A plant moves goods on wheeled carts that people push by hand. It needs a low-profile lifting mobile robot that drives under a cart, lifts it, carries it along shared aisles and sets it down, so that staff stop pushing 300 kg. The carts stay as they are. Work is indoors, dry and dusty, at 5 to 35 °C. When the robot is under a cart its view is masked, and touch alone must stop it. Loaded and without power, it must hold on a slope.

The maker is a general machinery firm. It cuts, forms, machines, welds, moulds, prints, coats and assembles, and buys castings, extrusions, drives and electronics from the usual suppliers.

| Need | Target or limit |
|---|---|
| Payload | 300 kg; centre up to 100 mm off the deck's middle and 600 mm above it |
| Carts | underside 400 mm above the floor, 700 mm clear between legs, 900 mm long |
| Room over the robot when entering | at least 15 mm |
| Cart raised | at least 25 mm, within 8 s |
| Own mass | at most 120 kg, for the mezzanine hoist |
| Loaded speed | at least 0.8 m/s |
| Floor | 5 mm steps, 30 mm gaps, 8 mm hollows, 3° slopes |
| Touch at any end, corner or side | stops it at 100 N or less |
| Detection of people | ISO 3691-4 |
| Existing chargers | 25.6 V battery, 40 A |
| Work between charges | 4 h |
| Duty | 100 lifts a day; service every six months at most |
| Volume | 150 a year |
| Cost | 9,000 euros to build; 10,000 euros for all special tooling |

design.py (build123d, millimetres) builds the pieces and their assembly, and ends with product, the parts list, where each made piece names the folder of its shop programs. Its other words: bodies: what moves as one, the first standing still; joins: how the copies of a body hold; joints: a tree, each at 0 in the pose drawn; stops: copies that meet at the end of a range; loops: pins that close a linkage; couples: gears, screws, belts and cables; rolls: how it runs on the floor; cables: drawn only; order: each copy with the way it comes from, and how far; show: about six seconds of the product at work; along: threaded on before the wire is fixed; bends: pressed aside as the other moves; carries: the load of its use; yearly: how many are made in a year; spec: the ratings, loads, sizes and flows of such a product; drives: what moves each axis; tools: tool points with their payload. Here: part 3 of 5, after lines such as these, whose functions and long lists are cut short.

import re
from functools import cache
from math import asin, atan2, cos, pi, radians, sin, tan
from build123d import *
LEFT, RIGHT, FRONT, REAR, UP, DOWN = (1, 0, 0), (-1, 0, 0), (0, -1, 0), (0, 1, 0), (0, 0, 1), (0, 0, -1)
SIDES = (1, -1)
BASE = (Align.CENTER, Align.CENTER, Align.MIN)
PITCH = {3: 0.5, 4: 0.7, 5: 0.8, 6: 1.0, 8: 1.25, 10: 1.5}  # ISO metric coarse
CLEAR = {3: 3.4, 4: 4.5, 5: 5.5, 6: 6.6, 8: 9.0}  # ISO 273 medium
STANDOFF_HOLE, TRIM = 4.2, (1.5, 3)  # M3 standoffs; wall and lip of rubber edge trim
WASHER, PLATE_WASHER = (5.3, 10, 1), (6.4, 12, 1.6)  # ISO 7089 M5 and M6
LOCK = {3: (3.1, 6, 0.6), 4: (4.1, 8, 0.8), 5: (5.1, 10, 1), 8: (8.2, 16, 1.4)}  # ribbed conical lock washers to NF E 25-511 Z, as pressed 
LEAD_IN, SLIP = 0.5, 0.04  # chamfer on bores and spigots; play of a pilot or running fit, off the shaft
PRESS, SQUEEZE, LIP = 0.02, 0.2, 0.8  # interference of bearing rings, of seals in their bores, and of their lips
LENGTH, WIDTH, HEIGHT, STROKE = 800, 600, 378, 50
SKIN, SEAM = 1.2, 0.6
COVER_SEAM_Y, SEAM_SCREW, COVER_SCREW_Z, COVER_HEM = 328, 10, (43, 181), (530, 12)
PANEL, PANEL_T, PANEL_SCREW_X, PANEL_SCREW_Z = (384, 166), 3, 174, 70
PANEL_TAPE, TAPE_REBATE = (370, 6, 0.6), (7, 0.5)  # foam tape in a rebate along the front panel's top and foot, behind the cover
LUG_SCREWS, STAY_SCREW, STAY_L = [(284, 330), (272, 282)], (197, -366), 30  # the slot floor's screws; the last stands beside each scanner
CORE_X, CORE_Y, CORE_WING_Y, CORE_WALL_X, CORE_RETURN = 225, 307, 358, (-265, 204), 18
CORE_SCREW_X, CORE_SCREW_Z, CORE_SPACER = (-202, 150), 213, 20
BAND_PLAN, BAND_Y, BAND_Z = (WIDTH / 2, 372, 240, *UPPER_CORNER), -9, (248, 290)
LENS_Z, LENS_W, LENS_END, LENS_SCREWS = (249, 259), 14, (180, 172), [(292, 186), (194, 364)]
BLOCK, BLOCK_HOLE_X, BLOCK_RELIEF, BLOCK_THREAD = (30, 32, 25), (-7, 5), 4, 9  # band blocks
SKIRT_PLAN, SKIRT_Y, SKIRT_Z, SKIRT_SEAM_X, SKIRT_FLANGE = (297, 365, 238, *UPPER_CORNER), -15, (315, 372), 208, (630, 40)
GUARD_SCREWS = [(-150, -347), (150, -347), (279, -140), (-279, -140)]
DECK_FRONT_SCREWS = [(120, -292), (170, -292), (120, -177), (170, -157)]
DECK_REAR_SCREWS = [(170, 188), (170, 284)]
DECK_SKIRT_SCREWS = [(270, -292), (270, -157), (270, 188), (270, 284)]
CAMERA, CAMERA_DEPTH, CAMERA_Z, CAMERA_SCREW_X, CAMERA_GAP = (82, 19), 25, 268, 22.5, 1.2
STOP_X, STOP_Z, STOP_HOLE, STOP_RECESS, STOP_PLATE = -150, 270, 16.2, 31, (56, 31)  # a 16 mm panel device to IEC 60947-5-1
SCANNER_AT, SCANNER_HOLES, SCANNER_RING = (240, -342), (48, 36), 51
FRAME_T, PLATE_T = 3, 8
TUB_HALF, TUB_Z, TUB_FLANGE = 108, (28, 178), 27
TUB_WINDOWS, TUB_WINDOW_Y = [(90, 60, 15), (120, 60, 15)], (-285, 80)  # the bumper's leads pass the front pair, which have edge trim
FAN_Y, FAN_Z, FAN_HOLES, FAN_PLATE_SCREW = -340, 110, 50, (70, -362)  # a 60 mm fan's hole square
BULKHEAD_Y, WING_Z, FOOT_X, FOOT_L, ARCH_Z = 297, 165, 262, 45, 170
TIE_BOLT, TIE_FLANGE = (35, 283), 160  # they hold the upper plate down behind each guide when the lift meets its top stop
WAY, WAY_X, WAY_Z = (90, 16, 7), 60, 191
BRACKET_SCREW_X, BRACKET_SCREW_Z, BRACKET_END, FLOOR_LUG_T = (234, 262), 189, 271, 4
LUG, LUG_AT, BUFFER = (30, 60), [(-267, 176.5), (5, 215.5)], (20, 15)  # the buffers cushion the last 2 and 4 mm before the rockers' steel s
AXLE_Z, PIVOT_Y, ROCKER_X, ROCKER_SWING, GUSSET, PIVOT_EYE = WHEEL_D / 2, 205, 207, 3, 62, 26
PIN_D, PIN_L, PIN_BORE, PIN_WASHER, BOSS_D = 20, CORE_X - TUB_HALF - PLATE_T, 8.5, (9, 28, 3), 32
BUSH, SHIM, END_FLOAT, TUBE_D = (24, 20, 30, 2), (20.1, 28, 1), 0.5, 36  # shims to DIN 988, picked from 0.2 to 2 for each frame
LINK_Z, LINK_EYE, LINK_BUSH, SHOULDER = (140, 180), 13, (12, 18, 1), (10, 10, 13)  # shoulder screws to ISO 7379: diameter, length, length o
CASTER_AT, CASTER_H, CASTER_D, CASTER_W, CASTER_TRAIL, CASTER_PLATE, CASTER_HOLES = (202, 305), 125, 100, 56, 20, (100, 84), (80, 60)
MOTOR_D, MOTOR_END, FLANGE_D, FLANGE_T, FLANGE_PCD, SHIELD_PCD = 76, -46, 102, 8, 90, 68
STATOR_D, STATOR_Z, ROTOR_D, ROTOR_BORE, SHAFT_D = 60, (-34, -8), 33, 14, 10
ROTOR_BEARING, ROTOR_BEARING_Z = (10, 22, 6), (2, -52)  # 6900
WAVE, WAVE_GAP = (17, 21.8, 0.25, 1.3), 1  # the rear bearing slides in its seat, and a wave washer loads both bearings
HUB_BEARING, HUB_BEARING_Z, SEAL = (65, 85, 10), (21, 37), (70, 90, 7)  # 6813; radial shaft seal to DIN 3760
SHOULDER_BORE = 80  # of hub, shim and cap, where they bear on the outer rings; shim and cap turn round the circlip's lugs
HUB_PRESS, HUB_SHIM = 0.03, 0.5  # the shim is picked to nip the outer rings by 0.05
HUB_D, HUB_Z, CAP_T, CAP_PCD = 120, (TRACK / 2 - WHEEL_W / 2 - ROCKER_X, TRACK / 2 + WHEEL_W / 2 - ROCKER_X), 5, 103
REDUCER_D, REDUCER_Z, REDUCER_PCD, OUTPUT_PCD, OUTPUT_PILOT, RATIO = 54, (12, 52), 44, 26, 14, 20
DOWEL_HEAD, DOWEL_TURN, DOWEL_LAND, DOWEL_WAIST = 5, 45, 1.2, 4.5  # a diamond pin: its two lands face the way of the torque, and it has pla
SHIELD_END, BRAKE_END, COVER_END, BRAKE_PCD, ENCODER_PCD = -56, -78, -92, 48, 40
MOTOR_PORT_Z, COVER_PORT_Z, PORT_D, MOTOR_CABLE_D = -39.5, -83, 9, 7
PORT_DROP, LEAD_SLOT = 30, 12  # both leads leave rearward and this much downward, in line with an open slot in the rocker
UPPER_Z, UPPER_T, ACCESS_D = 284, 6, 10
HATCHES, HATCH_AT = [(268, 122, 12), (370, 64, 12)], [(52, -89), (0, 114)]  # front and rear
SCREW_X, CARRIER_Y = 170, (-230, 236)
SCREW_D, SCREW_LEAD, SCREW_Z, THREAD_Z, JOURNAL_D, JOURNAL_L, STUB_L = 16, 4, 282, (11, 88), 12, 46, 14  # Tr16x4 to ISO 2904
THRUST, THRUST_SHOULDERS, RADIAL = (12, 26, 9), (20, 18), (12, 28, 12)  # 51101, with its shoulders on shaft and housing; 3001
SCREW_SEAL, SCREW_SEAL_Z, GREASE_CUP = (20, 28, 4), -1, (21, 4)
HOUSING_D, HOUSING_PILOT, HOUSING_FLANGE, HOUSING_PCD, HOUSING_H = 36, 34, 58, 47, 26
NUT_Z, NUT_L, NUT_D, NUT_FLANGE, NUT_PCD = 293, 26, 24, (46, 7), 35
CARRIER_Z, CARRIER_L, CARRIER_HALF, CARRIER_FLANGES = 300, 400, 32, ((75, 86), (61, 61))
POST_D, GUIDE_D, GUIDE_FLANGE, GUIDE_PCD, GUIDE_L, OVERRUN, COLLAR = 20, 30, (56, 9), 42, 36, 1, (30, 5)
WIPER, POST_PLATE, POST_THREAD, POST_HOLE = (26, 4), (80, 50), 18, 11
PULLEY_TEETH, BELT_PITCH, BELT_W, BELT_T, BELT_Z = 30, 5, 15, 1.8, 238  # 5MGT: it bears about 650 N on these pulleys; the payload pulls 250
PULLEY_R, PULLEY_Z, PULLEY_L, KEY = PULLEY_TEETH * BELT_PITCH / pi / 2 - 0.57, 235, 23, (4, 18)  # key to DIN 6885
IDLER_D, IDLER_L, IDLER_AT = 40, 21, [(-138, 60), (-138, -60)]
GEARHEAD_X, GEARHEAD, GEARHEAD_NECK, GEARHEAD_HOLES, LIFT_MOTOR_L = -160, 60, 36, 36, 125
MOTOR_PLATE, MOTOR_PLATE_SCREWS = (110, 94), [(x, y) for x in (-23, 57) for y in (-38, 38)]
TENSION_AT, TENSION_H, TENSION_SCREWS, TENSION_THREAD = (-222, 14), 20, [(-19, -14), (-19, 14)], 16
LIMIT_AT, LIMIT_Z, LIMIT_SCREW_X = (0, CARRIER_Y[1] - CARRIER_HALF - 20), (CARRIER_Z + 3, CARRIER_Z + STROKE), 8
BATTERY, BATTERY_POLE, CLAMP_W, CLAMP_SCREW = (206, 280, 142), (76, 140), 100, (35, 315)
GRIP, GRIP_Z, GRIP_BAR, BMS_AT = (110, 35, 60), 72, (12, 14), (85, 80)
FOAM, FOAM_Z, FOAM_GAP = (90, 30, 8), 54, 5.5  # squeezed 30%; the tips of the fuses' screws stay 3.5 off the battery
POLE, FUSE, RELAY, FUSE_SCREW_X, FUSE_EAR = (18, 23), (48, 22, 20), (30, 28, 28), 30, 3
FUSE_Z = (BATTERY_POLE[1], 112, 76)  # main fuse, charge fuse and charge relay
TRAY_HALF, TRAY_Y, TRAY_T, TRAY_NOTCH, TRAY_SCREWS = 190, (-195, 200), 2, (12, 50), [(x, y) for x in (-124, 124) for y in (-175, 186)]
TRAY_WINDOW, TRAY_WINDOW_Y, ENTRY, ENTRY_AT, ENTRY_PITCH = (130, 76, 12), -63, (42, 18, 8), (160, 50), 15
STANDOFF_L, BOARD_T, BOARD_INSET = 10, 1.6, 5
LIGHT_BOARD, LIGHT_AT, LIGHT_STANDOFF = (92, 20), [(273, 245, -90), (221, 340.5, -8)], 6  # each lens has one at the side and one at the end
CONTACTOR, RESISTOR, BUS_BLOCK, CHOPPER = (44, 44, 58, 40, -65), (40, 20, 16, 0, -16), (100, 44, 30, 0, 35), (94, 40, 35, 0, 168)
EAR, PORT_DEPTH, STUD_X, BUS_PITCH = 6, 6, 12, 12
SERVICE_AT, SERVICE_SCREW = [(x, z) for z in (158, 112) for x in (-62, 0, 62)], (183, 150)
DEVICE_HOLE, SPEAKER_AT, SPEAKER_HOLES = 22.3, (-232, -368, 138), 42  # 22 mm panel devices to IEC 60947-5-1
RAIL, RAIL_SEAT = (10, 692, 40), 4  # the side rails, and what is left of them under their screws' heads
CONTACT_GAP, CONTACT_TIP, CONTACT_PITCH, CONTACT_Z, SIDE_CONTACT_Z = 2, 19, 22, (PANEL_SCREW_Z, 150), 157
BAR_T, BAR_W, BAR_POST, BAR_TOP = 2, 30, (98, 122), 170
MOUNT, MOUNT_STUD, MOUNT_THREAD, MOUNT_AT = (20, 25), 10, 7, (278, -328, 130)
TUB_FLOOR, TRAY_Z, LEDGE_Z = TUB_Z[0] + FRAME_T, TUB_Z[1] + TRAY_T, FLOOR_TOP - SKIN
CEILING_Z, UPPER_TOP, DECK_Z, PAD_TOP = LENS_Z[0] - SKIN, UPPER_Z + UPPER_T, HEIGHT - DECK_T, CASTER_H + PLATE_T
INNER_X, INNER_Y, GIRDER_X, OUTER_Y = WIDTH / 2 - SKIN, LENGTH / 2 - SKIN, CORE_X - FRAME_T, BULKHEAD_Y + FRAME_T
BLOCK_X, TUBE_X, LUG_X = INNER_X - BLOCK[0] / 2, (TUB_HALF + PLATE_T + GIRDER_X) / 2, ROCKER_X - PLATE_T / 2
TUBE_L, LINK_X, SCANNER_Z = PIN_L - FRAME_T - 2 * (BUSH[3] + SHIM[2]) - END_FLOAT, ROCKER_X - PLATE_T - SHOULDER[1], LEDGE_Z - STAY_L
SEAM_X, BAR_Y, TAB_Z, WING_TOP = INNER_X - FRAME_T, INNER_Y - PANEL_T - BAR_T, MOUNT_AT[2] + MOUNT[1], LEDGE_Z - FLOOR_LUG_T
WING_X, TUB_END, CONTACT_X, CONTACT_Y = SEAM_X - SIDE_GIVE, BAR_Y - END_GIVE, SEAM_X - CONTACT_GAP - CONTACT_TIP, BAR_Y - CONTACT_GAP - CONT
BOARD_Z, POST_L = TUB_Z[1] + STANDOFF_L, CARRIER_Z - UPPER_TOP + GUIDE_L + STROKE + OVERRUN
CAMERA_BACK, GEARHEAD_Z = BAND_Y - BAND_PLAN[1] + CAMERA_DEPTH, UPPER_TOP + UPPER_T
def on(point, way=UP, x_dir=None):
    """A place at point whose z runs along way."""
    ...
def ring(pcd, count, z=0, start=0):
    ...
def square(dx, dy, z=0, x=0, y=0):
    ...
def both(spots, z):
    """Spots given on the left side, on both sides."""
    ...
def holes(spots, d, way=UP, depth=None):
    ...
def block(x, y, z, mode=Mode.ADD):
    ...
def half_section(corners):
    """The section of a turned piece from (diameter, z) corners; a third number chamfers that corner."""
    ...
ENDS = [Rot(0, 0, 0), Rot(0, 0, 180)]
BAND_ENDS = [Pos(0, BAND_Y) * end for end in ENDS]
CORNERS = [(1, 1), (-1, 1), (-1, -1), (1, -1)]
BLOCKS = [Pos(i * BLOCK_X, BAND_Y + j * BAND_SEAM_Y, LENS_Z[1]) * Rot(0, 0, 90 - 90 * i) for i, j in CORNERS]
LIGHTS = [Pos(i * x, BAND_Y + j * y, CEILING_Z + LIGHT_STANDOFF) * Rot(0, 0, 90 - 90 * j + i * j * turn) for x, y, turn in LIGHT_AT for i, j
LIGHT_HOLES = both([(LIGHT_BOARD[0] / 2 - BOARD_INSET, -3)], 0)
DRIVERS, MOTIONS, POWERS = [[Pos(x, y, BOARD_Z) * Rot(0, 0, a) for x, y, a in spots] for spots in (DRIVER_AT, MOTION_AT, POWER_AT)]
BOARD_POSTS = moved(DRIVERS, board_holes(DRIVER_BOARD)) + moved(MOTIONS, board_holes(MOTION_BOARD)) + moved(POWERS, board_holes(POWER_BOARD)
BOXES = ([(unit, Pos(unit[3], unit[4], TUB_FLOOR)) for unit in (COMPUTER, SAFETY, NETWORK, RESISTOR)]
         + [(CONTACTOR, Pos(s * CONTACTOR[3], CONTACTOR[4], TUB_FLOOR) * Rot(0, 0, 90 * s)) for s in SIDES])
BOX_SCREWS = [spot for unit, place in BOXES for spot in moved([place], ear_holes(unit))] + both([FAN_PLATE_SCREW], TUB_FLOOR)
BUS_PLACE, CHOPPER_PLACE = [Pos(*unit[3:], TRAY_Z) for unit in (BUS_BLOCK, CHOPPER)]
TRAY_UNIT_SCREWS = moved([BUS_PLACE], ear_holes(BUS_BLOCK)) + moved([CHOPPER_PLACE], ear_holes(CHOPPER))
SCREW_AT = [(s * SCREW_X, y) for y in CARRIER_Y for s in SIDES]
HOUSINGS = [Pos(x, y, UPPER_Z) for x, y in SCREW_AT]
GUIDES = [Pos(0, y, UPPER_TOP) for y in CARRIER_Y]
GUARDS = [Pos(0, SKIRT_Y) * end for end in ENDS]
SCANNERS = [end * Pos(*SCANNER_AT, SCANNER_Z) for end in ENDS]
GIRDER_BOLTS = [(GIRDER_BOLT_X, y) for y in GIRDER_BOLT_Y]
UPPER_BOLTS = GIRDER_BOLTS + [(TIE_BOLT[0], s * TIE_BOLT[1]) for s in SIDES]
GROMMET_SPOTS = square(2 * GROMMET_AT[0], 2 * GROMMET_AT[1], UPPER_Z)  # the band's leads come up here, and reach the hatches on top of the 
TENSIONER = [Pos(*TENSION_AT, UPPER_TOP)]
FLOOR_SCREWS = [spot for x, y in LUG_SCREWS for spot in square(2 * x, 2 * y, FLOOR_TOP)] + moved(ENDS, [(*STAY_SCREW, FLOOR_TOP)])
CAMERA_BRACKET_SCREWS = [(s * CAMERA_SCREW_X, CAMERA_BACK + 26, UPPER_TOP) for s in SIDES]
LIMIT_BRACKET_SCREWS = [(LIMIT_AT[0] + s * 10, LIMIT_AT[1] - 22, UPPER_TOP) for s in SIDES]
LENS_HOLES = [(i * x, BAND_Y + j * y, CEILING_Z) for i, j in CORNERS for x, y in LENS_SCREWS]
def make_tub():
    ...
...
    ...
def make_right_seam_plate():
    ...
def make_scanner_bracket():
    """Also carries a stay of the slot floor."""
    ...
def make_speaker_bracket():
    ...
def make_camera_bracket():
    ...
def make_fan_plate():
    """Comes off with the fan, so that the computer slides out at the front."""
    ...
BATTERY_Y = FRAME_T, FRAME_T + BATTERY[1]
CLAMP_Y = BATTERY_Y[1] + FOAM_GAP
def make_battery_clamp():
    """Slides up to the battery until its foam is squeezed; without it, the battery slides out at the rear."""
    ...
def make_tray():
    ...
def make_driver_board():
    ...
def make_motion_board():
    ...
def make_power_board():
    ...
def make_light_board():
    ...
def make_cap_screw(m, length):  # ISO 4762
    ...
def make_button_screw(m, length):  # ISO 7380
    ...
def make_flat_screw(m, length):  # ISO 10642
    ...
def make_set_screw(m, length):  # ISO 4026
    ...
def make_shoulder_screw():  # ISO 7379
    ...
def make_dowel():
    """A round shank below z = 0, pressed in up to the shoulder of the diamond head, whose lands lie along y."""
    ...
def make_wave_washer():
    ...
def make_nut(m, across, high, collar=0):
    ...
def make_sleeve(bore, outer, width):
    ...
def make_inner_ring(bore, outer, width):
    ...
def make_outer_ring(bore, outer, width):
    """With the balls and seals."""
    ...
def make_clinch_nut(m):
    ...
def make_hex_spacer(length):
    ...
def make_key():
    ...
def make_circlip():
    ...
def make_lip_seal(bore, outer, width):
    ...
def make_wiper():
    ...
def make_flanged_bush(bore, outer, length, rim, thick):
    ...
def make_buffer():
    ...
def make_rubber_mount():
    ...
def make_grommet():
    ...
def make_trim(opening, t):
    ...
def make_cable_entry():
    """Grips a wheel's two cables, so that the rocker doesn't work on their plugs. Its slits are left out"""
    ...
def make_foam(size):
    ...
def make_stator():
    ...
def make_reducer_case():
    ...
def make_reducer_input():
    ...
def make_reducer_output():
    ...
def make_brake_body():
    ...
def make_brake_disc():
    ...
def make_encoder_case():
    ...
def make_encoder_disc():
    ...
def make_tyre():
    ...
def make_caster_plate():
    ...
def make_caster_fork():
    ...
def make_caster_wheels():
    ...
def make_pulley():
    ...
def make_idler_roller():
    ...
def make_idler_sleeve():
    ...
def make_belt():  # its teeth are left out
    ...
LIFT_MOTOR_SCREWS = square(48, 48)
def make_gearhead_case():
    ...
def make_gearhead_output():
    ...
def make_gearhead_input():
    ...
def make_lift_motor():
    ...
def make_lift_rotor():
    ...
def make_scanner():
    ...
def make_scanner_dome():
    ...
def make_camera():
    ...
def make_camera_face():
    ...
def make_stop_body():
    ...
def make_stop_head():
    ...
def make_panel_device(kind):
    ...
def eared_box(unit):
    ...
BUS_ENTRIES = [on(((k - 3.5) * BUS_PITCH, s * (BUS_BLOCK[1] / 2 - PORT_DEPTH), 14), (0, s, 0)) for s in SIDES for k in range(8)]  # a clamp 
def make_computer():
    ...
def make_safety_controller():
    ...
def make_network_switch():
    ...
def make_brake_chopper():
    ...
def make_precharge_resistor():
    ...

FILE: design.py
@cache
def make_bus_block():
    with BuildPart() as bus:
        eared_box(BUS_BLOCK)
        with Locations(*BUS_ENTRIES):
            Cylinder(4.5, PORT_DEPTH, align=BASE, mode=Mode.SUBTRACT)
        holes([(entry.position.X, entry.position.Y, BUS_BLOCK[2]) for entry in BUS_ENTRIES], 6, depth=4)
        with Locations((0, 0, BUS_BLOCK[2])), GridLocations(1.5 * BUS_PITCH, 0, 5, 1):  # blade fuses
            Box(5, 19, 7, align=BASE)
    return bus.part


@cache
def make_contactor():
    with BuildPart() as contactor:
        eared_box((*CONTACTOR[:2], CONTACTOR[2] - 8))
        with Locations((0, 0, CONTACTOR[2] - 8)), GridLocations(2 * STUD_X, 0, 2, 1):
            Cylinder(6, 8, align=BASE)
    return contactor.part


@cache
def make_battery():
    with BuildPart() as battery:
        Box(*BATTERY, align=BASE)
        fillet(battery.edges(), 5)
        with Locations(*[on((s * BATTERY_POLE[0], BATTERY[1] / 2, BATTERY_POLE[1] - TUB_FLOOR), REAR) for s in SIDES]):
            Cylinder(POLE[0] / 2, POLE[1], align=BASE)
        half, end = GRIP[0] / 2, BATTERY[1] / 2  # a sunk handle, to draw it out by
        block((-half, half), (end - GRIP[1], end), (GRIP_Z, GRIP_Z + GRIP[2]), Mode.SUBTRACT)
        block((-half, half), (end - GRIP_BAR[0], end), (GRIP_Z + 8, GRIP_Z + 8 + GRIP_BAR[1]))
        holes([(BMS_AT[0], end, BMS_AT[1] - TUB_FLOOR)], 12, REAR, PORT_DEPTH)
    return battery.part


@cache
def make_clamp_unit(size):  # a fuse holder or relay
    with BuildPart() as unit:
        Box(2 * FUSE_SCREW_X + 12, FUSE[1], FUSE_EAR, align=BASE)
        Box(*size, align=BASE)
        holes(both([(FUSE_SCREW_X, 0)], 0), CLEAR[4])
    return unit.part


@cache
def make_fan():
    with BuildPart() as fan:
        with BuildSketch():
            RectangleRounded(60, 60, 4)
            Circle(28, mode=Mode.SUBTRACT)
            Circle(13)
            with PolarLocations(20, 7):
                Rectangle(18, 1.5, rotation=25)
        extrude(amount=15)
        holes(square(FAN_HOLES, FAN_HOLES), CLEAR[4])
    return fan.part


@cache
def make_speaker():
    with BuildPart() as speaker:
        with BuildSketch():
            RectangleRounded(50, 50, 4)
        extrude(amount=2)
        revolve(half_section([(0, -17), (28, -17), (28, -8), (43, 0), (0, 0)]))
        with Locations((0, 0, -4)):
            Cone(7, 20, 6, align=BASE, mode=Mode.SUBTRACT)
        holes(square(SPEAKER_HOLES, SPEAKER_HOLES), CLEAR[3])
    return speaker.part


@cache
def make_contact_switch():
    with BuildPart() as switch:
        Box(16, 30, 10, align=BASE)
        block((8, CONTACT_TIP), (-2, 2), (3, 7))
        holes([(0, s * CONTACT_PITCH / 2, 0) for s in SIDES], CLEAR[3])
    return switch.part


@cache
def make_limit_switch():
    with BuildPart() as switch:
        Box(26, 10, 18, align=BASE)
        holes(both([(LIMIT_SCREW_X, 0)], 0), 3, depth=8)
    return switch.part


@cache
def make_antenna():
    with BuildPart() as antenna:
        Box(100, 20, 1.5, align=BASE)
    return antenna.part


# ======================================================================== where each copy stands
def within(places, spots, way=UP):
    """Places for fasteners at the same spots of several like units."""
    return [place * on(spot, way) for place in places for spot in spots]


def raised(places, z):
    return [place * Pos(0, 0, z) for place in places]


def locked(name, m, seats):
    """Screws that clamp less than their diameter stretch too little to keep their preload, so each stands on a lock washer."""
    return {f"{name} lock washer": seats, f"{name} screw": raised(seats, LOCK[m][2])}


HERE = [Location()]
DRIVES = [on((s * ROCKER_X, 0, AXLE_Z), (s, 0, 0), (0, s, 0)) * Rot(0, 0, -s * (PORT_DROP + 90)) for s in SIDES]
PIVOTS = [on((s * CORE_X, e * PIVOT_Y, AXLE_Z), (s, 0, 0), (0, s, 0)) for s in SIDES for e in (-1, 1)]
TUBES = raised(PIVOTS, TUBE_X - CORE_X)
ROCKERS = [on((s * LUG_X, 0, AXLE_Z), LEFT, REAR) for s in SIDES]
LINKS = [on((s * (LINK_X + END_FLOAT), 0, sum(LINK_Z) / 2), (s, 0, 0), UP) for s in SIDES]
CASTER_SPOTS = [(s * CASTER_AT[0], e * CASTER_AT[1]) for e in (-1, 1) for s in SIDES]
CASTERS = [Pos(x, y) for x, y in CASTER_SPOTS]
LUGS = [Pos(s * LUG_X, y, z) * Rot(0, 0, 90 - 90 * s) for s in SIDES for y, z in LUG_AT]
GEAR = [Pos(GEARHEAD_X, 0, GEARHEAD_Z)]
LIFT_MOTOR = [on((GEARHEAD_X + GEARHEAD / 2, 0, GEARHEAD_Z + GEARHEAD / 2), LEFT, REAR)]
PULLEYS = [Pos(x, y, PULLEY_Z) for x, y in SCREW_AT + [(GEARHEAD_X, 0)]]
IDLERS = [Pos(x, y, PULLEY_Z) for x, y in IDLER_AT]
NUTS = [Pos(x, y, NUT_Z) for x, y in SCREW_AT]

POSTS = [Pos(0, y, CARRIER_Z - POST_L) for y in CARRIER_Y]
PANELS = [end * on((0, -INNER_Y, 0), FRONT, LEFT) for end in ENDS]
DEVICES = [PANELS[1] * Pos(x, z) for x, z in SERVICE_AT]
STOPS = [end * on((STOP_X, SKIN - BAND_PLAN[1], STOP_Z), FRONT, LEFT) for end in BAND_ENDS]
CAMERAS = [on((0, CAMERA_BACK, CAMERA_Z), FRONT, LEFT)]
FANS = [on((0, FAN_Y, FAN_Z), FRONT, LEFT)]
SPEAKERS = [on((SPEAKER_AT[0], SPEAKER_AT[1] - FRAME_T, SPEAKER_AT[2]), FRONT, LEFT)]
FUSES = [on((0, CLAMP_Y + FRAME_T, z), REAR, LEFT) for z in FUSE_Z]
CONTACTS = ([end * on((s * TUB_HALF, -CONTACT_Y, z), (s, 0, 0), FRONT) for end in ENDS for s in SIDES for z in CONTACT_Z]
            + [end * on((s * CONTACT_X, -BULKHEAD_Y, SIDE_CONTACT_Z), REAR, (s, 0, 0)) for end in ENDS for s in SIDES])
SEAM_PLATES = {f"{hand} seam plate-{k + 1}": (end, s) for hand, s in zip(("Left", "Right"), SIDES) for k, end in enumerate(ENDS)}
MOUNTS = [end * Pos(s * MOUNT_AT[0], *MOUNT_AT[1:]) for end, s in SEAM_PLATES.values()]
LIMITS = [on((*LIMIT_AT, z), REAR, LEFT) for z in LIMIT_Z]
SPACERS = within(ENDS, [(x, -OUTER_Y, CORE_SCREW_Z) for x in CORE_SCREW_X], FRONT)
STAYS = within(ENDS, [(*STAY_SCREW, SCANNER_Z)])
DECK_SPOTS = both(DECK_SKIRT_SCREWS + DECK_FRONT_SCREWS + DECK_REAR_SCREWS, HEIGHT)
WASHERS = within(GEAR, [(x, y, 0) for x, y in MOTOR_PLATE_SCREWS]) + within(HERE, both([CLAMP_SCREW], TUB_FLOOR + FRAME_T))
BULKHEADS = dict(zip(("Front bulkhead-1", "Rear bulkhead-1"), ENDS))


def bracket_nuts(end, side):
    return within([end], [(side * x, -OUTER_Y - FRAME_T, BRACKET_SCREW_Z) for x in BRACKET_SCREW_X], FRONT)


# The clinch nuts by thread and by the sheet that they sit in; each one's body is on the side away from its screw.
NUT_SEATS = {
    4: {"Tub-1": within(HERE, [(x, y, TUB_Z[0]) for x, y, _ in BOX_SCREWS] + [(x, y, TUB_Z[1] - FRAME_T) for x, y in TRAY_SCREWS], DOWN),
        **{name: within([end], [(x, -BULKHEAD_Y, CORE_SCREW_Z) for x in CORE_SCREW_X], REAR) for name, end in BULKHEADS.items()},
        **{name: within([end], [(s * SEAM_X, *spot) for spot in SEAM_SCREWS], (-s, 0, 0)) for name, (end, s) in SEAM_PLATES.items()},
        **{f"Bumper bar-{k + 1}": within([place], [(*spot, -PANEL_T - BAR_T) for spot in PANEL_SCREWS], DOWN) for k, place in enumerate(PANELS)},
        "Fan plate-1": within(FANS, square(FAN_HOLES, FAN_HOLES, -FRAME_T), DOWN),
        "Battery clamp-1": within(FUSES, both([(FUSE_SCREW_X, 0)], -FRAME_T), DOWN),
        "Camera bracket-1": within(HERE, [(x, y, UPPER_Z - 2) for x, y, _ in CAMERA_BRACKET_SCREWS], DOWN),
        **{f"Scanner bracket-{k + 1}": within([place], [(0, 0, -FRAME_T)], DOWN) for k, place in enumerate(STAYS)},
        "Tray-1": within(HERE, [(x, y, TUB_Z[1]) for x, y, _ in TRAY_UNIT_SCREWS], DOWN),
        **{f"Floor lug-{k + 1}": within(HERE, [(i * x, j * y, WING_TOP) for x, y in LUG_SCREWS], DOWN) for k, (i, j) in enumerate(CORNERS)}},
    5: {"Tub-1": within(HERE, both([CLAMP_SCREW], TUB_Z[0]), DOWN), "Speaker bracket-1": bracket_nuts(ENDS[0], -1),
        **{f"Scanner bracket-{k + 1}": bracket_nuts(end, 1) for k, end in enumerate(ENDS)}},
    6: {**{name: within(HERE, [(s * x, y, UPPER_Z - FRAME_T) for x, y in GIRDER_BOLTS], DOWN) for name, s in zip(("Left girder-1", "Right girder-1"), SIDES)},
        **{name: within([end], both([(TIE_BOLT[0], -TIE_BOLT[1])], UPPER_Z - FRAME_T), DOWN) for name, end in BULKHEADS.items()},
        **{name: raised([mount], MOUNT[1] + FRAME_T) for name, mount in zip(SEAM_PLATES, MOUNTS)},
        "Front carrier-1": within(HERE, both(DECK_FRONT_SCREWS, DECK_Z - FRAME_T), DOWN),
        "Rear carrier-1": within(HERE, both(DECK_REAR_SCREWS, DECK_Z - FRAME_T), DOWN),
        "Skirt-1": within(HERE, both(DECK_SKIRT_SCREWS, DECK_Z - SKIN), DOWN)},
}

AT = {
    **{f"Clinch nut M{m}": [place for places in sheets.values() for place in places] for m, sheets in NUT_SEATS.items()},
    "Tub": HERE, "Left girder": HERE, "Right girder": HERE, "Front bulkhead": ENDS[:1], "Rear bulkhead": ENDS[1:],
    "Tub wall": [on((0, BATTERY_Y[0], FAN_Z), FRONT, LEFT)],
    "Caster pad": raised(CASTERS, CASTER_H), "Stop lug": LUGS, "Buffer": within(LUGS, [(0, 0, 0)], DOWN),
    "Floor lug": [on((0, 0, LEDGE_Z - FLOOR_LUG_T / 2), (0, 0, i * j), (i, 0, 0)) for i, j in CORNERS], "Pivot boss": raised(PIVOTS, -PIN_L - PLATE_T),
    "Bulkhead trim": [end * on((s * WAY_X, -BULKHEAD_Y, WAY_Z), FRONT, LEFT) for end in ENDS for s in SIDES],
    "Tub trim": [on((s * (TUB_HALF - FRAME_T), TUB_WINDOW_Y[0], FAN_Z), (s, 0, 0), REAR) for s in SIDES],
    "Rocker plate": ROCKERS, "Rear rocker plate": ROCKERS, "Rocker tube": TUBES,
    "Pivot bush": [tube * on((0, 0, e * TUBE_L / 2), (0, 0, e)) for tube in TUBES for e in SIDES], "Pivot shim": within(PIVOTS, [(0, 0, -PIN_L), (0, 0, -FRAME_T - SHIM[2])]),
    "Rocker link": LINKS, "Link bush": raised(within(LINKS, LINK_EYES), PLATE_T), "Link screw": within(raised(LINKS, -END_FLOAT), LINK_EYES, DOWN),
    "Pivot pin": PIVOTS, "Pin washer": PIVOTS, "Pin screw": raised(PIVOTS, PIN_WASHER[2]),
    "Caster plate": CASTERS, "Caster fork": CASTERS, "Caster wheels": within(CASTERS, [(0, CASTER_TRAIL, CASTER_D / 2)], LEFT),
    **locked("Caster", 8, within(CASTERS, square(*CASTER_HOLES, CASTER_H - 5), DOWN)),

    **dict.fromkeys(["Drive housing", "End shield", "Motor cover", "Rotor shaft", "Wheel hub", "Hub cap", "Tyre", "Stator", "Reducer case", "Reducer input",
                     "Reducer output", "Brake body", "Brake disc", "Encoder case", "Encoder disc"], DRIVES),
    "Rotor": raised(DRIVES, STATOR_Z[0]), "Hub seal": raised(DRIVES, HUB_Z[0]),
    **dict.fromkeys(["Hub spacer", "Spindle spacer"], raised(DRIVES, HUB_BEARING_Z[0] + HUB_BEARING[2])),
    **dict.fromkeys(["Circlip", "Hub shim"], raised(DRIVES, HUB_BEARING_Z[1] + HUB_BEARING[2])),
    "Wave washer": raised(DRIVES, ROTOR_BEARING_Z[1] - WAVE_GAP / 2), "Reducer dowel": [drive * Pos(*DOWEL_SPOT) * Rot(0, 0, DOWEL_TURN) for drive in DRIVES],
    "Stator screw": [drive * on(Vector(way) * ((STATOR_D - SLIP) / 2 + 6) + (0, 0, sum(STATOR_Z) / 2), way) for drive in DRIVES for way in STATOR_SCREWS],
    **dict.fromkeys(["Hub bearing inner", "Hub bearing outer"], within(DRIVES, [(0, 0, z) for z in HUB_BEARING_Z])),
    **dict.fromkeys(["Rotor bearing inner", "Rotor bearing outer"], within(DRIVES, [(0, 0, z) for z in ROTOR_BEARING_Z])),
    "Cable seal": within(DRIVES, [(0, MOTOR_D / 2 - 9, z) for z in (MOTOR_PORT_Z, COVER_PORT_Z)], REAR),
    "Drive screw": within(DRIVES, ring(FLANGE_PCD, 6, -PLATE_T), DOWN),
    "Reducer screw": within(DRIVES, ring(REDUCER_PCD, 4, ROTOR_BEARING_Z[0]), DOWN),
    "Hub cap screw": within(DRIVES, ring(CAP_PCD, 6, HUB_Z[1] + CAP_T) + ring(OUTPUT_PCD, 4, HUB_Z[1] + CAP_T)),
    "Motor screw": within(DRIVES, ring(SHIELD_PCD, 4, COVER_END, 45), DOWN),
    "Brake screw": within(DRIVES, ring(BRAKE_PCD, 3, BRAKE_END, 30), DOWN),
    "Encoder screw": within(DRIVES, ring(ENCODER_PCD, 2, BRAKE_END - 3), DOWN),

    "Upper plate": HERE, "Upper plate washer": within(HERE, both(UPPER_BOLTS, UPPER_TOP)), "Upper plate screw": within(HERE, both(UPPER_BOLTS, UPPER_TOP + PLATE_WASHER[2])),
    "Front hatch trim": [Pos(*HATCH_AT[0], UPPER_Z)], "Hatch trim": [Pos(*HATCH_AT[1], UPPER_Z)], "Grommet": within(HERE, GROMMET_SPOTS),
    "Tension bracket": TENSIONER, **locked("Tension bracket", 5, raised(within(TENSIONER, TENSION_SCREWS), FRAME_T)),
    "Tension screw": within(TENSIONER, [(-FRAME_T, 0, TENSION_H)], RIGHT), "Screw seal": raised(HOUSINGS, SCREW_SEAL_Z),
    "Screw housing": HOUSINGS, "Housing screw": within(HOUSINGS, ring(HOUSING_PCD, 4, UPPER_T, 45)),
    "Thrust bearing seat": raised(HOUSINGS, THRUST_Z), "Thrust bearing washer": raised(HOUSINGS, THRUST_Z + 6),
    **dict.fromkeys(["Screw bearing inner", "Screw bearing outer"], raised(HOUSINGS, RADIAL_Z)),
    "Lift screw": raised(HOUSINGS, SCREW_Z - UPPER_Z), "Pulley": PULLEYS, "Key": raised(PULLEYS, KEY_Z - PULLEY_Z),
    "Pulley nut": within(PULLEYS[:4], [(0, 0, 0)], DOWN), "Pulley washer": raised(PULLEYS[4:], -1.2), **locked("Pulley", 4, within(PULLEYS[4:], [(0, 0, -1.2)], DOWN)),
    "Belt": [Pos(0, 0, BELT_Z)], "Idler roller": IDLERS, "Idler sleeve": IDLERS, "Idler spacer": raised(IDLERS, IDLER_L),
    "Idler screw": within(IDLERS, [(0, 0, 0)], DOWN), "Idler nut": raised(IDLERS, UPPER_TOP - PULLEY_Z),
    "Motor plate": raised(GEAR, -UPPER_T), "Slot washer": WASHERS, "Motor plate screw": raised(WASHERS[:4], WASHER[2]),
    "Gearhead case": GEAR, "Gearhead output": GEAR, "Gearhead input": LIFT_MOTOR, "Gearhead screw": within(GEAR, square(GEARHEAD_HOLES, GEARHEAD_HOLES, -UPPER_T), DOWN),
    "Lift motor": LIFT_MOTOR, "Lift rotor": LIFT_MOTOR, "Lift motor screw": raised(within(LIFT_MOTOR, LIFT_MOTOR_SCREWS), 6),
    "Guide bush": GUIDES, "Wiper": raised(GUIDES, GUIDE_FLANGE[1] - WIPER[1]), "Guide screw": within(GUIDES, ring(GUIDE_PCD, 3, GUIDE_FLANGE[1], 90)),
    "Guide post": POSTS, "Stop collar": raised(POSTS, -COLLAR[1]), "Post plate": raised(POSTS, POST_L + FRAME_T),
    "Post screw": raised(POSTS, POST_L + FRAME_T + PLATE_T) + within(POSTS, [(0, 0, -COLLAR[1])], DOWN),
    "Lift nut": NUTS, **locked("Lift nut", 5, within(NUTS, ring(NUT_PCD, 2, NUT_FLANGE[1] + FRAME_T))),
    "Front carrier": [Pos(0, CARRIER_Y[0], CARRIER_Z)], "Rear carrier": [Pos(0, CARRIER_Y[1], CARRIER_Z)],
    "Limit bracket": [Pos(*LIMIT_AT, UPPER_TOP)], **locked("Limit bracket", 4, raised(within(HERE, LIMIT_BRACKET_SCREWS), 2)),
    "Limit switch": LIMITS, "Limit switch screw": within(LIMITS, both([(LIMIT_SCREW_X, 0)], -2), DOWN),

    "Deck": [Pos(0, 0, DECK_Z)], "Deck screw": within(HERE, DECK_SPOTS), "Skirt": HERE, "Skirt end": [Pos(0, SKIRT_Y - SKIRT_PLAN[1])],
    "Guard": GUARDS, **locked("Guard", 4, within(GUARDS, [(x, y, UPPER_TOP + SKIN) for x, y in GUARD_SCREWS])),
    "Front band": BAND_ENDS[:1], "Rear band": BAND_ENDS[1:], "Side band": BAND_ENDS, "Band block": BLOCKS,
    "Band screw": raised(within(BLOCKS, BLOCK_MOUTHS, LEFT), SKIN),
    "Block screw": within(BLOCKS, [(x, 0, BLOCK[2] + UPPER_T) for x in BLOCK_HOLE_X]),
    "Lens": [on((0, BAND_Y, sum(LENS_Z) / 2), (0, 0, i * j), (i, 0, 0)) for i, j in CORNERS], "Lens screw": within(HERE, LENS_HOLES, DOWN),
    "Slot ceiling": HERE, "Ceiling screw": within(BLOCKS, [(BLOCK_HOLE_X[0], 0, CEILING_Z - LENS_Z[1])], DOWN),
    "Slot floor": HERE, "Floor screw": within(HERE, FLOOR_SCREWS), "Floor stay": STAYS,
    "Front core wall": ENDS[:1], "Rear core wall": ENDS[1:], "Core spacer": SPACERS, "Core screw": raised(SPACERS, CORE_SPACER + SKIN),
    "Front cover": ENDS[:1], "Rear cover": ENDS[1:], "Side cover": ENDS, "Left seam plate": ENDS, "Right seam plate": ENDS,
    "Rubber mount": MOUNTS, "Mount washer": within(MOUNTS, [(0, 0, -FRAME_T)], DOWN), "Mount screw": within(MOUNTS, [(0, 0, -FRAME_T - PLATE_WASHER[2])], DOWN),
    "Cover screw": within(ENDS, [(WIDTH / 2, e * COVER_SEAM_Y + s * SEAM_SCREW, COVER_SCREW_Z[0]) for e in SIDES for s in SIDES], LEFT),
    "Side rail": [end * Pos(WIDTH / 2, 0, COVER_SCREW_Z[1]) for end in ENDS],
    "Rail screw": within(ENDS, [(WIDTH / 2 + RAIL_SEAT, e * COVER_SEAM_Y + s * SEAM_SCREW, COVER_SCREW_Z[1]) for e in SIDES for s in SIDES], LEFT),
    "Front panel": PANELS[:1], "Service panel": PANELS[1:], "Bumper bar": [place * Pos(0, PANEL_SCREW_Z, -PANEL_T) for place in PANELS],
    "Panel tape": within(PANELS[:1], TAPE_SPOTS), "Panel screw": within(PANELS, [(*spot, SKIN) for spot in PANEL_SCREWS]),
    "Service screw": within(PANELS[1:], [(*spot, SKIN) for spot in SERVICE_SCREWS]), "Service nut": within(PANELS[1:], [(*spot, -PANEL_T) for spot in SERVICE_SCREWS], DOWN),

    "Scanner bracket": ENDS, "Scanner": SCANNERS, "Scanner dome": raised(SCANNERS, 38), "Scanner screw": within(SCANNERS, square(*SCANNER_HOLES, -FRAME_T), DOWN),
    "Bracket screw": within(ENDS, [(x, -BULKHEAD_Y, BRACKET_SCREW_Z) for x in BRACKET_SCREW_X], REAR)
    + within(HERE, [(-x, -BULKHEAD_Y, BRACKET_SCREW_Z) for x in BRACKET_SCREW_X], REAR),
    "Speaker bracket": HERE, "Speaker": SPEAKERS, "Speaker screw": within(SPEAKERS, square(SPEAKER_HOLES, SPEAKER_HOLES, 2)),
    "Camera bracket": HERE, "Camera bracket screw": within(HERE, CAMERA_BRACKET_SCREWS), "Camera": CAMERAS, "Camera face": CAMERAS,
    **locked("Camera", 3, within(CAMERAS, both([(CAMERA_SCREW_X, 0)], -2), DOWN)),
    "Stop plate": STOPS, "Stop button": STOPS, "Stop button head": STOPS, "Stop button nut": raised(STOPS, -SKIN - 4),
    **{name: [place] for name, place in zip(["Isolator", "Reset button", "Charge socket", "Brake release switch", "USB socket", "Signal socket"], DEVICES)},
    "Device nut": raised(DEVICES, -PANEL_T - 5), "Antenna": [PANELS[0] * on((0, 165, -PANEL_T), DOWN)],
    "Contact switch": CONTACTS, "Contact switch screw": within(CONTACTS, [(0, s * CONTACT_PITCH / 2, 10) for s in SIDES]),
    "Battery": [Pos(0, sum(BATTERY_Y) / 2, TUB_FLOOR)], "Battery clamp": HERE, "Clamp screw": raised(WASHERS[4:], WASHER[2]),
    "Battery pad": [on((0, CLAMP_Y, FOAM_Z), FRONT, LEFT)],
    "Fuse holder": FUSES[:1], "Charge fuse holder": FUSES[1:2], "Charge relay": FUSES[2:], "Fuse screw": within(FUSES, both([(FUSE_SCREW_X, 0)], FUSE_EAR)),
    "Computer": [BOXES[0][1]], "Safety controller": [BOXES[1][1]], "Network switch": [BOXES[2][1]], "Precharge resistor": [BOXES[3][1]],
    "Contactor": [place for _, place in BOXES[4:]], "Bus block": [BUS_PLACE], "Brake chopper": [CHOPPER_PLACE],
    "Unit screw": raised(within(HERE, BOX_SCREWS + TRAY_UNIT_SCREWS), 3),
    "Fan plate": HERE, "Fan": FANS, "Fan screw": within(FANS, square(FAN_HOLES, FAN_HOLES, 15)),
    "Tray": HERE, "Tray screw": within(HERE, [(x, y, TRAY_Z) for x, y in TRAY_SCREWS]),
    "Tray trim": [Pos(0, TRAY_WINDOW_Y, TUB_Z[1])], "Cable entry": [Pos(*spot) for spot in both([ENTRY_AT], TUB_Z[1])],
    "Driver board": DRIVERS, "Motion board": MOTIONS, "Power board": POWERS, "Light board": LIGHTS,
    "Board standoff": raised(within(HERE, BOARD_POSTS), -STANDOFF_L), "Board screw": raised(within(HERE, BOARD_POSTS), BOARD_T),
    "Light standoff": raised(within(LIGHTS, LIGHT_HOLES), -LIGHT_STANDOFF), "Light screw": raised(within(LIGHTS, LIGHT_HOLES), BOARD_T),
}

if __name__ == "__main__":
    assembly = Compound(children=[
        *[at * make_tub() for at in AT["Tub"]],  # Tub
        *[at * make_left_girder() for at in AT["Left girder"]],  # Left girder
        *[at * make_right_girder() for at in AT["Right girder"]],  # Right girder
        *[at * make_front_bulkhead() for at in AT["Front bulkhead"]],  # Front bulkhead
        *[at * make_rear_bulkhead() for at in AT["Rear bulkhead"]],  # Rear bulkhead
        *[at * make_tub_wall() for at in AT["Tub wall"]],  # Tub wall
        *[at * make_caster_pad() for at in AT["Caster pad"]],  # Caster pad
        *[at * make_stop_lug() for at in AT["Stop lug"]],  # Stop lug
        *[at * make_floor_lug() for at in AT["Floor lug"]],  # Floor lug
        *[at * make_pivot_boss() for at in AT["Pivot boss"]],  # Pivot boss
        *[at * make_rocker_plate() for at in AT["Rocker plate"]],  # Rocker plate
        *[at * make_rear_rocker_plate() for at in AT["Rear rocker plate"]],  # Rear rocker plate
        *[at * make_rocker_tube() for at in AT["Rocker tube"]],  # Rocker tube
        *[at * make_rocker_link() for at in AT["Rocker link"]],  # Rocker link
        *[at * make_clinch_nut(4) for at in AT["Clinch nut M4"]],  # Clinch nut M4
        *[at * make_clinch_nut(5) for at in AT["Clinch nut M5"]],  # Clinch nut M5
        *[at * make_clinch_nut(6) for at in AT["Clinch nut M6"]],  # Clinch nut M6
        *[at * make_buffer() for at in AT["Buffer"]],  # Buffer
        *[at * make_grommet() for at in AT["Grommet"]],  # Grommet
        *[at * make_trim(WAY, FRAME_T) for at in AT["Bulkhead trim"]],  # Bulkhead trim
        *[at * make_trim(TUB_WINDOWS[0], FRAME_T) for at in AT["Tub trim"]],  # Tub trim
        *[at * make_flanged_bush(PIN_D, *BUSH) for at in AT["Pivot bush"]],  # Pivot bush
        *[at * make_sleeve(*SHIM) for at in AT["Pivot shim"]],  # Pivot shim
        *[at * make_flanged_bush(SHOULDER[0], LINK_BUSH[0], PLATE_T, *LINK_BUSH[1:]) for at in AT["Link bush"]],  # Link bush
        *[at * make_shoulder_screw() for at in AT["Link screw"]],  # Link screw
        *[at * make_pivot_pin() for at in AT["Pivot pin"]],  # Pivot pin
        *[at * make_sleeve(*PIN_WASHER) for at in AT["Pin washer"]],  # Pin washer
        *[at * make_cap_screw(8, 120) for at in AT["Pin screw"]],  # Pin screw
        *[at * make_caster_plate() for at in AT["Caster plate"]],  # Caster plate
        *[at * make_caster_fork() for at in AT["Caster fork"]],  # Caster fork
        *[at * make_caster_wheels() for at in AT["Caster wheels"]],  # Caster wheels
        *[at * make_cap_screw(8, 14) for at in AT["Caster screw"]],  # Caster screw
        *[at * make_sleeve(*LOCK[8]) for at in AT["Caster lock washer"]],  # Caster lock washer
        *[at * make_drive_housing() for at in AT["Drive housing"]],  # Drive housing
        *[at * make_end_shield() for at in AT["End shield"]],  # End shield
        *[at * make_motor_cover() for at in AT["Motor cover"]],  # Motor cover
        *[at * make_wheel_hub() for at in AT["Wheel hub"]],  # Wheel hub
        *[at * make_hub_spacer() for at in AT["Hub spacer"]],  # Hub spacer
        *[at * make_spindle_spacer() for at in AT["Spindle spacer"]],  # Spindle spacer
        *[at * make_hub_cap() for at in AT["Hub cap"]],  # Hub cap
        *[at * make_rotor_shaft() for at in AT["Rotor shaft"]],  # Rotor shaft
        *[at * make_stator() for at in AT["Stator"]],  # Stator
        *[at * make_set_screw(4, 6) for at in AT["Stator screw"]],  # Stator screw
        *[at * make_sleeve(ROTOR_BORE, ROTOR_D, STATOR_Z[1] - STATOR_Z[0]) for at in AT["Rotor"]],  # Rotor
        *[at * make_inner_ring(*ROTOR_BEARING) for at in AT["Rotor bearing inner"]],  # Rotor bearing inner
        *[at * make_outer_ring(*ROTOR_BEARING) for at in AT["Rotor bearing outer"]],  # Rotor bearing outer
        *[at * make_wave_washer() for at in AT["Wave washer"]],  # Wave washer
        *[at * make_inner_ring(*HUB_BEARING) for at in AT["Hub bearing inner"]],  # Hub bearing inner
        *[at * make_outer_ring(*HUB_BEARING) for at in AT["Hub bearing outer"]],  # Hub bearing outer
        *[at * make_lip_seal(*SEAL) for at in AT["Hub seal"]],  # Hub seal
        *[at * make_sleeve(SHOULDER_BORE, HUB_BEARING[1] - 0.2, HUB_SHIM) for at in AT["Hub shim"]],  # Hub shim
        *[at * make_circlip() for at in AT["Circlip"]],  # Circlip
        *[at * make_reducer_case() for at in AT["Reducer case"]],  # Reducer case
        *[at * make_reducer_input() for at in AT["Reducer input"]],  # Reducer input
        *[at * make_reducer_output() for at in AT["Reducer output"]],  # Reducer output
        *[at * make_dowel() for at in AT["Reducer dowel"]],  # Reducer dowel
        *[at * make_brake_body() for at in AT["Brake body"]],  # Brake body
        *[at * make_brake_disc() for at in AT["Brake disc"]],  # Brake disc
        *[at * make_encoder_case() for at in AT["Encoder case"]],  # Encoder case
        *[at * make_encoder_disc() for at in AT["Encoder disc"]],  # Encoder disc
        *[at * make_tyre() for at in AT["Tyre"]],  # Tyre
        *[at * make_sleeve(MOTOR_CABLE_D, PORT_D + 3 * SQUEEZE, 10) for at in AT["Cable seal"]],  # Cable seal
        *[at * make_cap_screw(6, 16) for at in AT["Drive screw"]],  # Drive screw
        *[at * make_cap_screw(4, 16) for at in AT["Reducer screw"]],  # Reducer screw
        *[at * make_cap_screw(5, 16) for at in AT["Hub cap screw"]],  # Hub cap screw
        *[at * make_cap_screw(4, 55) for at in AT["Motor screw"]],  # Motor screw

        *[at * make_cap_screw(3, 28) for at in AT["Brake screw"]],  # Brake screw
        *[at * make_cap_screw(3, 8) for at in AT["Encoder screw"]],  # Encoder screw
        *[at * make_upper_plate() for at in AT["Upper plate"]],  # Upper plate
        *[at * make_cap_screw(6, 16) for at in AT["Upper plate screw"]],  # Upper plate screw
        *[at * make_sleeve(*PLATE_WASHER) for at in AT["Upper plate washer"]],  # Upper plate washer
        *[at * make_trim(HATCHES[1], UPPER_T) for at in AT["Hatch trim"]],  # Hatch trim
        *[at * make_trim(HATCHES[0], UPPER_T) for at in AT["Front hatch trim"]],  # Front hatch trim
        *[at * make_screw_housing() for at in AT["Screw housing"]],  # Screw housing
        *[at * make_flat_screw(5, 14) for at in AT["Housing screw"]],  # Housing screw
        *[at * make_sleeve(THRUST[0] + 1, THRUST[1], 6) for at in AT["Thrust bearing seat"]],  # Thrust bearing seat
        *[at * make_sleeve(THRUST[0], THRUST[1], THRUST[2] - 6) for at in AT["Thrust bearing washer"]],  # Thrust bearing washer
        *[at * make_inner_ring(*RADIAL) for at in AT["Screw bearing inner"]],  # Screw bearing inner
        *[at * make_outer_ring(*RADIAL) for at in AT["Screw bearing outer"]],  # Screw bearing outer
        *[at * make_lip_seal(*SCREW_SEAL) for at in AT["Screw seal"]],  # Screw seal
        *[at * make_lift_screw() for at in AT["Lift screw"]],  # Lift screw
        *[at * make_lift_nut() for at in AT["Lift nut"]],  # Lift nut
        *[at * make_cap_screw(5, 10) for at in AT["Lift nut screw"]],  # Lift nut screw
        *[at * make_sleeve(*LOCK[5]) for at in AT["Lift nut lock washer"]],  # Lift nut lock washer
        *[at * make_pulley() for at in AT["Pulley"]],  # Pulley
        *[at * make_key() for at in AT["Key"]],  # Key
        *[at * make_nut(10, 16, 8.4, 3) for at in AT["Pulley nut"]],  # Pulley nut
        *[at * make_sleeve(4.3, 15, 1.2) for at in AT["Pulley washer"]],  # Pulley washer
        *[at * make_cap_screw(4, 8) for at in AT["Pulley screw"]],  # Pulley screw
        *[at * make_sleeve(*LOCK[4]) for at in AT["Pulley lock washer"]],  # Pulley lock washer
        *[at * make_belt() for at in AT["Belt"]],  # Belt
        *[at * make_idler_roller() for at in AT["Idler roller"]],  # Idler roller
        *[at * make_idler_sleeve() for at in AT["Idler sleeve"]],  # Idler sleeve
        *[at * make_idler_spacer() for at in AT["Idler spacer"]],  # Idler spacer
        *[at * make_cap_screw(8, 65) for at in AT["Idler screw"]],  # Idler screw
        *[at * make_nut(8, 13, 6.8, 2.4) for at in AT["Idler nut"]],  # Idler nut
        *[at * make_motor_plate() for at in AT["Motor plate"]],  # Motor plate
        *[at * make_sleeve(*WASHER) for at in AT["Slot washer"]],  # Slot washer
        *[at * make_cap_screw(5, 14) for at in AT["Motor plate screw"]],  # Motor plate screw
        *[at * make_tension_bracket() for at in AT["Tension bracket"]],  # Tension bracket
        *[at * make_cap_screw(5, 10) for at in AT["Tension bracket screw"]],  # Tension bracket screw
        *[at * make_sleeve(*LOCK[5]) for at in AT["Tension bracket lock washer"]],  # Tension bracket lock washer
        *[at * make_cap_screw(5, 45) for at in AT["Tension screw"]],  # Tension screw
        *[at * make_gearhead_case() for at in AT["Gearhead case"]],  # Gearhead case
        *[at * make_gearhead_output() for at in AT["Gearhead output"]],  # Gearhead output
        *[at * make_gearhead_input() for at in AT["Gearhead input"]],  # Gearhead input
        *[at * make_flat_screw(5, 14) for at in AT["Gearhead screw"]],  # Gearhead screw
        *[at * make_lift_motor() for at in AT["Lift motor"]],  # Lift motor
        *[at * make_lift_rotor() for at in AT["Lift rotor"]],  # Lift rotor
        *[at * make_cap_screw(4, 14) for at in AT["Lift motor screw"]],  # Lift motor screw
        *[at * make_guide_bush() for at in AT["Guide bush"]],  # Guide bush
        *[at * make_wiper() for at in AT["Wiper"]],  # Wiper
        *[at * make_flat_screw(5, 16) for at in AT["Guide screw"]],  # Guide screw
        *[at * make_guide_post() for at in AT["Guide post"]],  # Guide post
        *[at * make_stop_collar() for at in AT["Stop collar"]],  # Stop collar
        *[at * make_post_plate() for at in AT["Post plate"]],  # Post plate
        *[at * make_cap_screw(8, 20) for at in AT["Post screw"]],  # Post screw
        *[at * make_front_carrier() for at in AT["Front carrier"]],  # Front carrier
        *[at * make_rear_carrier() for at in AT["Rear carrier"]],  # Rear carrier
        *[at * make_limit_bracket() for at in AT["Limit bracket"]],  # Limit bracket
        *[at * make_button_screw(4, 10) for at in AT["Limit bracket screw"]],  # Limit bracket screw
        *[at * make_sleeve(*LOCK[4]) for at in AT["Limit bracket lock washer"]],  # Limit bracket lock washer
        *[at * make_limit_switch() for at in AT["Limit switch"]],  # Limit switch
        *[at * make_cap_screw(3, 8) for at in AT["Limit switch screw"]],  # Limit switch screw
        *[at * make_deck() for at in AT["Deck"]],  # Deck
        *[at * make_flat_screw(6, 14) for at in AT["Deck screw"]],  # Deck screw
        *[at * make_skirt() for at in AT["Skirt"]],  # Skirt
        *[at * make_skirt_end() for at in AT["Skirt end"]],  # Skirt end
        *[at * make_guard() for at in AT["Guard"]],  # Guard
        *[at * make_button_screw(4, 8) for at in AT["Guard screw"]],  # Guard screw
        *[at * make_sleeve(*LOCK[4]) for at in AT["Guard lock washer"]],  # Guard lock washer
        *[at * make_front_band() for at in AT["Front band"]],  # Front band
        *[at * make_rear_band() for at in AT["Rear band"]],  # Rear band
        *[at * make_stop_plate() for at in AT["Stop plate"]],  # Stop plate
        *[at * make_side_band() for at in AT["Side band"]],  # Side band
        *[at * make_band_block() for at in AT["Band block"]],  # Band block
        *[at * make_button_screw(4, 12) for at in AT["Band screw"]],  # Band screw
        *[at * make_flat_screw(4, 14) for at in AT["Block screw"]],  # Block screw
        *[at * make_lens() for at in AT["Lens"]],  # Lens
        *[at * make_button_screw(4, 10) for at in AT["Lens screw"]],  # Lens screw
        *[at * make_slot_ceiling() for at in AT["Slot ceiling"]],  # Slot ceiling
        *[at * make_button_screw(4, 20) for at in AT["Ceiling screw"]],  # Ceiling screw
        *[at * make_slot_floor() for at in AT["Slot floor"]],  # Slot floor
        *[at * make_button_screw(4, 8) for at in AT["Floor screw"]],  # Floor screw
        *[at * make_hex_spacer(STAY_L) for at in AT["Floor stay"]],  # Floor stay
        *[at * make_front_core_wall() for at in AT["Front core wall"]],  # Front core wall
        *[at * make_rear_core_wall() for at in AT["Rear core wall"]],  # Rear core wall
        *[at * make_hex_spacer(CORE_SPACER) for at in AT["Core spacer"]],  # Core spacer
        *[at * make_button_screw(4, 8) for at in AT["Core screw"]],  # Core screw
        *[at * make_front_cover() for at in AT["Front cover"]],  # Front cover
        *[at * make_rear_cover() for at in AT["Rear cover"]],  # Rear cover
        *[at * make_side_cover() for at in AT["Side cover"]],  # Side cover
        *[at * make_left_seam_plate() for at in AT["Left seam plate"]],  # Left seam plate
        *[at * make_right_seam_plate() for at in AT["Right seam plate"]],  # Right seam plate
        *[at * make_rubber_mount() for at in AT["Rubber mount"]],  # Rubber mount
        *[at * make_sleeve(*PLATE_WASHER) for at in AT["Mount washer"]],  # Mount washer
        *[at * make_cap_screw(6, 10) for at in AT["Mount screw"]],  # Mount screw
        *[at * make_button_screw(4, 6) for at in AT["Cover screw"]],  # Cover screw
        *[at * make_side_rail() for at in AT["Side rail"]],  # Side rail
        *[at * make_button_screw(4, 10) for at in AT["Rail screw"]],  # Rail screw
        *[at * make_front_panel() for at in AT["Front panel"]],  # Front panel
        *[at * make_foam(PANEL_TAPE) for at in AT["Panel tape"]],  # Panel tape
        *[at * make_service_panel() for at in AT["Service panel"]],  # Service panel
        *[at * make_bumper_bar() for at in AT["Bumper bar"]],  # Bumper bar
        *[at * make_button_screw(4, 8) for at in AT["Panel screw"]],  # Panel screw
        *[at * make_button_screw(4, 10) for at in AT["Service screw"]],  # Service screw
        *[at * make_nut(4, 7, 3.2) for at in AT["Service nut"]],  # Service nut
        *[at * make_scanner_bracket() for at in AT["Scanner bracket"]],  # Scanner bracket
        *[at * make_cap_screw(5, 8) for at in AT["Bracket screw"]],  # Bracket screw
        *[at * make_scanner() for at in AT["Scanner"]],  # Scanner
        *[at * make_scanner_dome() for at in AT["Scanner dome"]],  # Scanner dome
        *[at * make_button_screw(3, 8) for at in AT["Scanner screw"]],  # Scanner screw
        *[at * make_speaker_bracket() for at in AT["Speaker bracket"]],  # Speaker bracket
        *[at * make_speaker() for at in AT["Speaker"]],  # Speaker
        *[at * make_cap_screw(3, 6) for at in AT["Speaker screw"]],  # Speaker screw
        *[at * make_camera_bracket() for at in AT["Camera bracket"]],  # Camera bracket
        *[at * make_flat_screw(4, 10) for at in AT["Camera bracket screw"]],  # Camera bracket screw
        *[at * make_camera() for at in AT["Camera"]],  # Camera
        *[at * make_camera_face() for at in AT["Camera face"]],  # Camera face
        *[at * make_cap_screw(3, 8) for at in AT["Camera screw"]],  # Camera screw
        *[at * make_sleeve(*LOCK[3]) for at in AT["Camera lock washer"]],  # Camera lock washer
        *[at * make_stop_body() for at in AT["Stop button"]],  # Stop button
        *[at * make_stop_head() for at in AT["Stop button head"]],  # Stop button head
        *[at * make_nut(16, 19, 4) for at in AT["Stop button nut"]],  # Stop button nut
        *[at * make_panel_device("switch") for at in AT["Isolator"]],  # Isolator
        *[at * make_panel_device("button") for at in AT["Reset button"]],  # Reset button
        *[at * make_panel_device(4) for at in AT["Charge socket"]],  # Charge socket
        *[at * make_panel_device("switch") for at in AT["Brake release switch"]],  # Brake release switch
        *[at * make_panel_device("usb") for at in AT["USB socket"]],  # USB socket
        *[at * make_panel_device(10) for at in AT["Signal socket"]],  # Signal socket
        *[at * make_nut(22, 27, 5) for at in AT["Device nut"]],  # Device nut
        *[at * make_antenna() for at in AT["Antenna"]],  # Antenna
        *[at * make_contact_switch() for at in AT["Contact switch"]],  # Contact switch
        *[at * make_cap_screw(3, 14) for at in AT["Contact switch screw"]],  # Contact switch screw
        *[at * make_battery() for at in AT["Battery"]],  # Battery
        *[at * make_battery_clamp() for at in AT["Battery clamp"]],  # Battery clamp
        *[at * make_cap_screw(5, 10) for at in AT["Clamp screw"]],  # Clamp screw
        *[at * make_foam(FOAM) for at in AT["Battery pad"]],  # Battery pad
        *[at * make_clamp_unit(FUSE) for at in AT["Fuse holder"]],  # Fuse holder
        *[at * make_clamp_unit(FUSE) for at in AT["Charge fuse holder"]],  # Charge fuse holder
        *[at * make_clamp_unit(RELAY) for at in AT["Charge relay"]],  # Charge relay
        *[at * make_cap_screw(4, 8) for at in AT["Fuse screw"]],  # Fuse screw
        *[at * make_computer() for at in AT["Computer"]],  # Computer
        *[at * make_safety_controller() for at in AT["Safety controller"]],  # Safety controller
        *[at * make_network_switch() for at in AT["Network switch"]],  # Network switch
        *[at * make_contactor() for at in AT["Contactor"]],  # Contactor
        *[at * make_precharge_resistor() for at in AT["Precharge resistor"]],  # Precharge resistor
        *[at * make_bus_block() for at in AT["Bus block"]],  # Bus block
        *[at * make_brake_chopper() for at in AT["Brake chopper"]],  # Brake chopper
        *[at * make_cap_screw(4, 8) for at in AT["Unit screw"]],  # Unit screw
        *[at * make_fan_plate() for at in AT["Fan plate"]],  # Fan plate
        *[at * make_fan() for at in AT["Fan"]],  # Fan
        *[at * make_cap_screw(4, 20) for at in AT["Fan screw"]],  # Fan screw
        *[at * make_tray() for at in AT["Tray"]],  # Tray
        *[at * make_button_screw(4, 8) for at in AT["Tray screw"]],  # Tray screw
        *[at * make_trim(TRAY_WINDOW, TRAY_T) for at in AT["Tray trim"]],  # Tray trim
        *[at * make_cable_entry() for at in AT["Cable entry"]],  # Cable entry
        *[at * make_driver_board() for at in AT["Driver board"]],  # Driver board
        *[at * make_motion_board() for at in AT["Motion board"]],  # Motion board
        *[at * make_power_board() for at in AT["Power board"]],  # Power board
        *[at * make_light_board() for at in AT["Light board"]],  # Light board
        *[at * make_sleeve(3, STANDOFF_HOLE, STANDOFF_L) for at in AT["Board standoff"]],  # Board standoff
        *[at * make_button_screw(3, 6) for at in AT["Board screw"]],  # Board screw
        *[at * make_sleeve(3, STANDOFF_HOLE, LIGHT_STANDOFF) for at in AT["Light standoff"]],  # Light standoff
        *[at * make_button_screw(3, 6) for at in AT["Light screw"]],  # Light screw
    ])


# ======================================================================== the product
def made(name, material, finish, **more):
    return {name: dict(folder=name.lower().replace(" ", "_"), material=material, finish=finish, **more)}


def bought(name, material, finish, grams, **more):
    return dict(bought=name, material=material, finish=finish, grams=grams, **more)


def thread(d, start, end, male=False, pitch=None):
    return {"male": male, "d": d, "pitch": pitch or PITCH[d], "from": start, "to": end}


def taps(m, spots, way, depth):
    return [thread(m, spot, tuple(Vector(spot) + Vector(way) * depth)) for spot in spots]


def hex_spacer(length, grams):
    return bought(f"hexagon spacer M4 x {length}, male and female", "steel", "zinc steel", grams,
                  threads=[thread(4, (0, 0, 0), (0, 0, -6), True), thread(4, (0, 0, length), (0, 0, length - 10))])


def lock_washer(m):
    size, grams = " x ".join(map(str, LOCK[m])), {3: 0.1, 4: 0.2, 5: 0.5, 8: 1.6}[m]
    return bought(f"ribbed conical lock washer NF E 25-511 Z, {size}", "spring steel", "zinc steel", grams)


def each(*names):
    return [f"{name}-{k + 1}" for name in names for k in range(len(AT[name]))]


def share(index, units, *names):
    """The copies of these pieces that belong to one of several like units."""
    return [copy for name in names for n in [len(AT[name]) // units] for copy in each(name)[index * n:(index + 1) * n]]


def pairs(first, second, how):
    """Joins each copy of the first list to its share of the second."""
    return [[copy, second[k * len(second) // len(first)], how] for k, copy in enumerate(first)]


def put(copies, way=UP, travel=60, **more):
    return {"put": [copies] if isinstance(copies, str) else copies, "from": way, "travel": travel, **more}


def group(name, steps, way=UP, travel=200):
    return [{"group": name, "steps": steps}, put("@" + name, way, travel)]


def nuts_in(*sheets):
    return [copy for copy, sheet in CLINCHED if sheet in sheets]


def with_nuts(sheet):
    """The steps that press a sheet's clinch nuts in."""
    return [put(sheet), *straight_in(nuts_in(sheet), 20)]


def back(way):
    return tuple(-v for v in way)


def straight_in(copies, travel):
    """The steps that put these copies in along their own axes."""
    places = [AT[name][int(number) - 1] for name, number in (copy.rsplit("-", 1) for copy in copies)]
    ways = [tuple(round(v, 6) + 0.0 for v in place.z_axis.direction) for place in places]
    return [put([copy for copy, its in zip(copies, ways) if its == way], way, travel) for way in sorted(set(ways))]


S235, S355, DC01, SHAFT, BRONZE = "mild steel S235", "structural steel S355", "steel DC01", "hardened shaft steel", "phosphor bronze"
ALU, ALU_SHEET = "aluminium 6061-T6", "aluminium 5052-H32"
WHITE, BLACK, ZINC = "#ececee paint", "#1c1c20 paint", "zinc steel"
CASTER = "twin-wheel swivel castor 100 mm, 200 kg"
WHEEL_MOTOR = "frameless brushless motor 60 x 26, 24 V 270 W, 0.85 N m, peak 1.7 N m"
REDUCER = "two-stage planetary reducer 20:1, 54 mm, floating flange output"
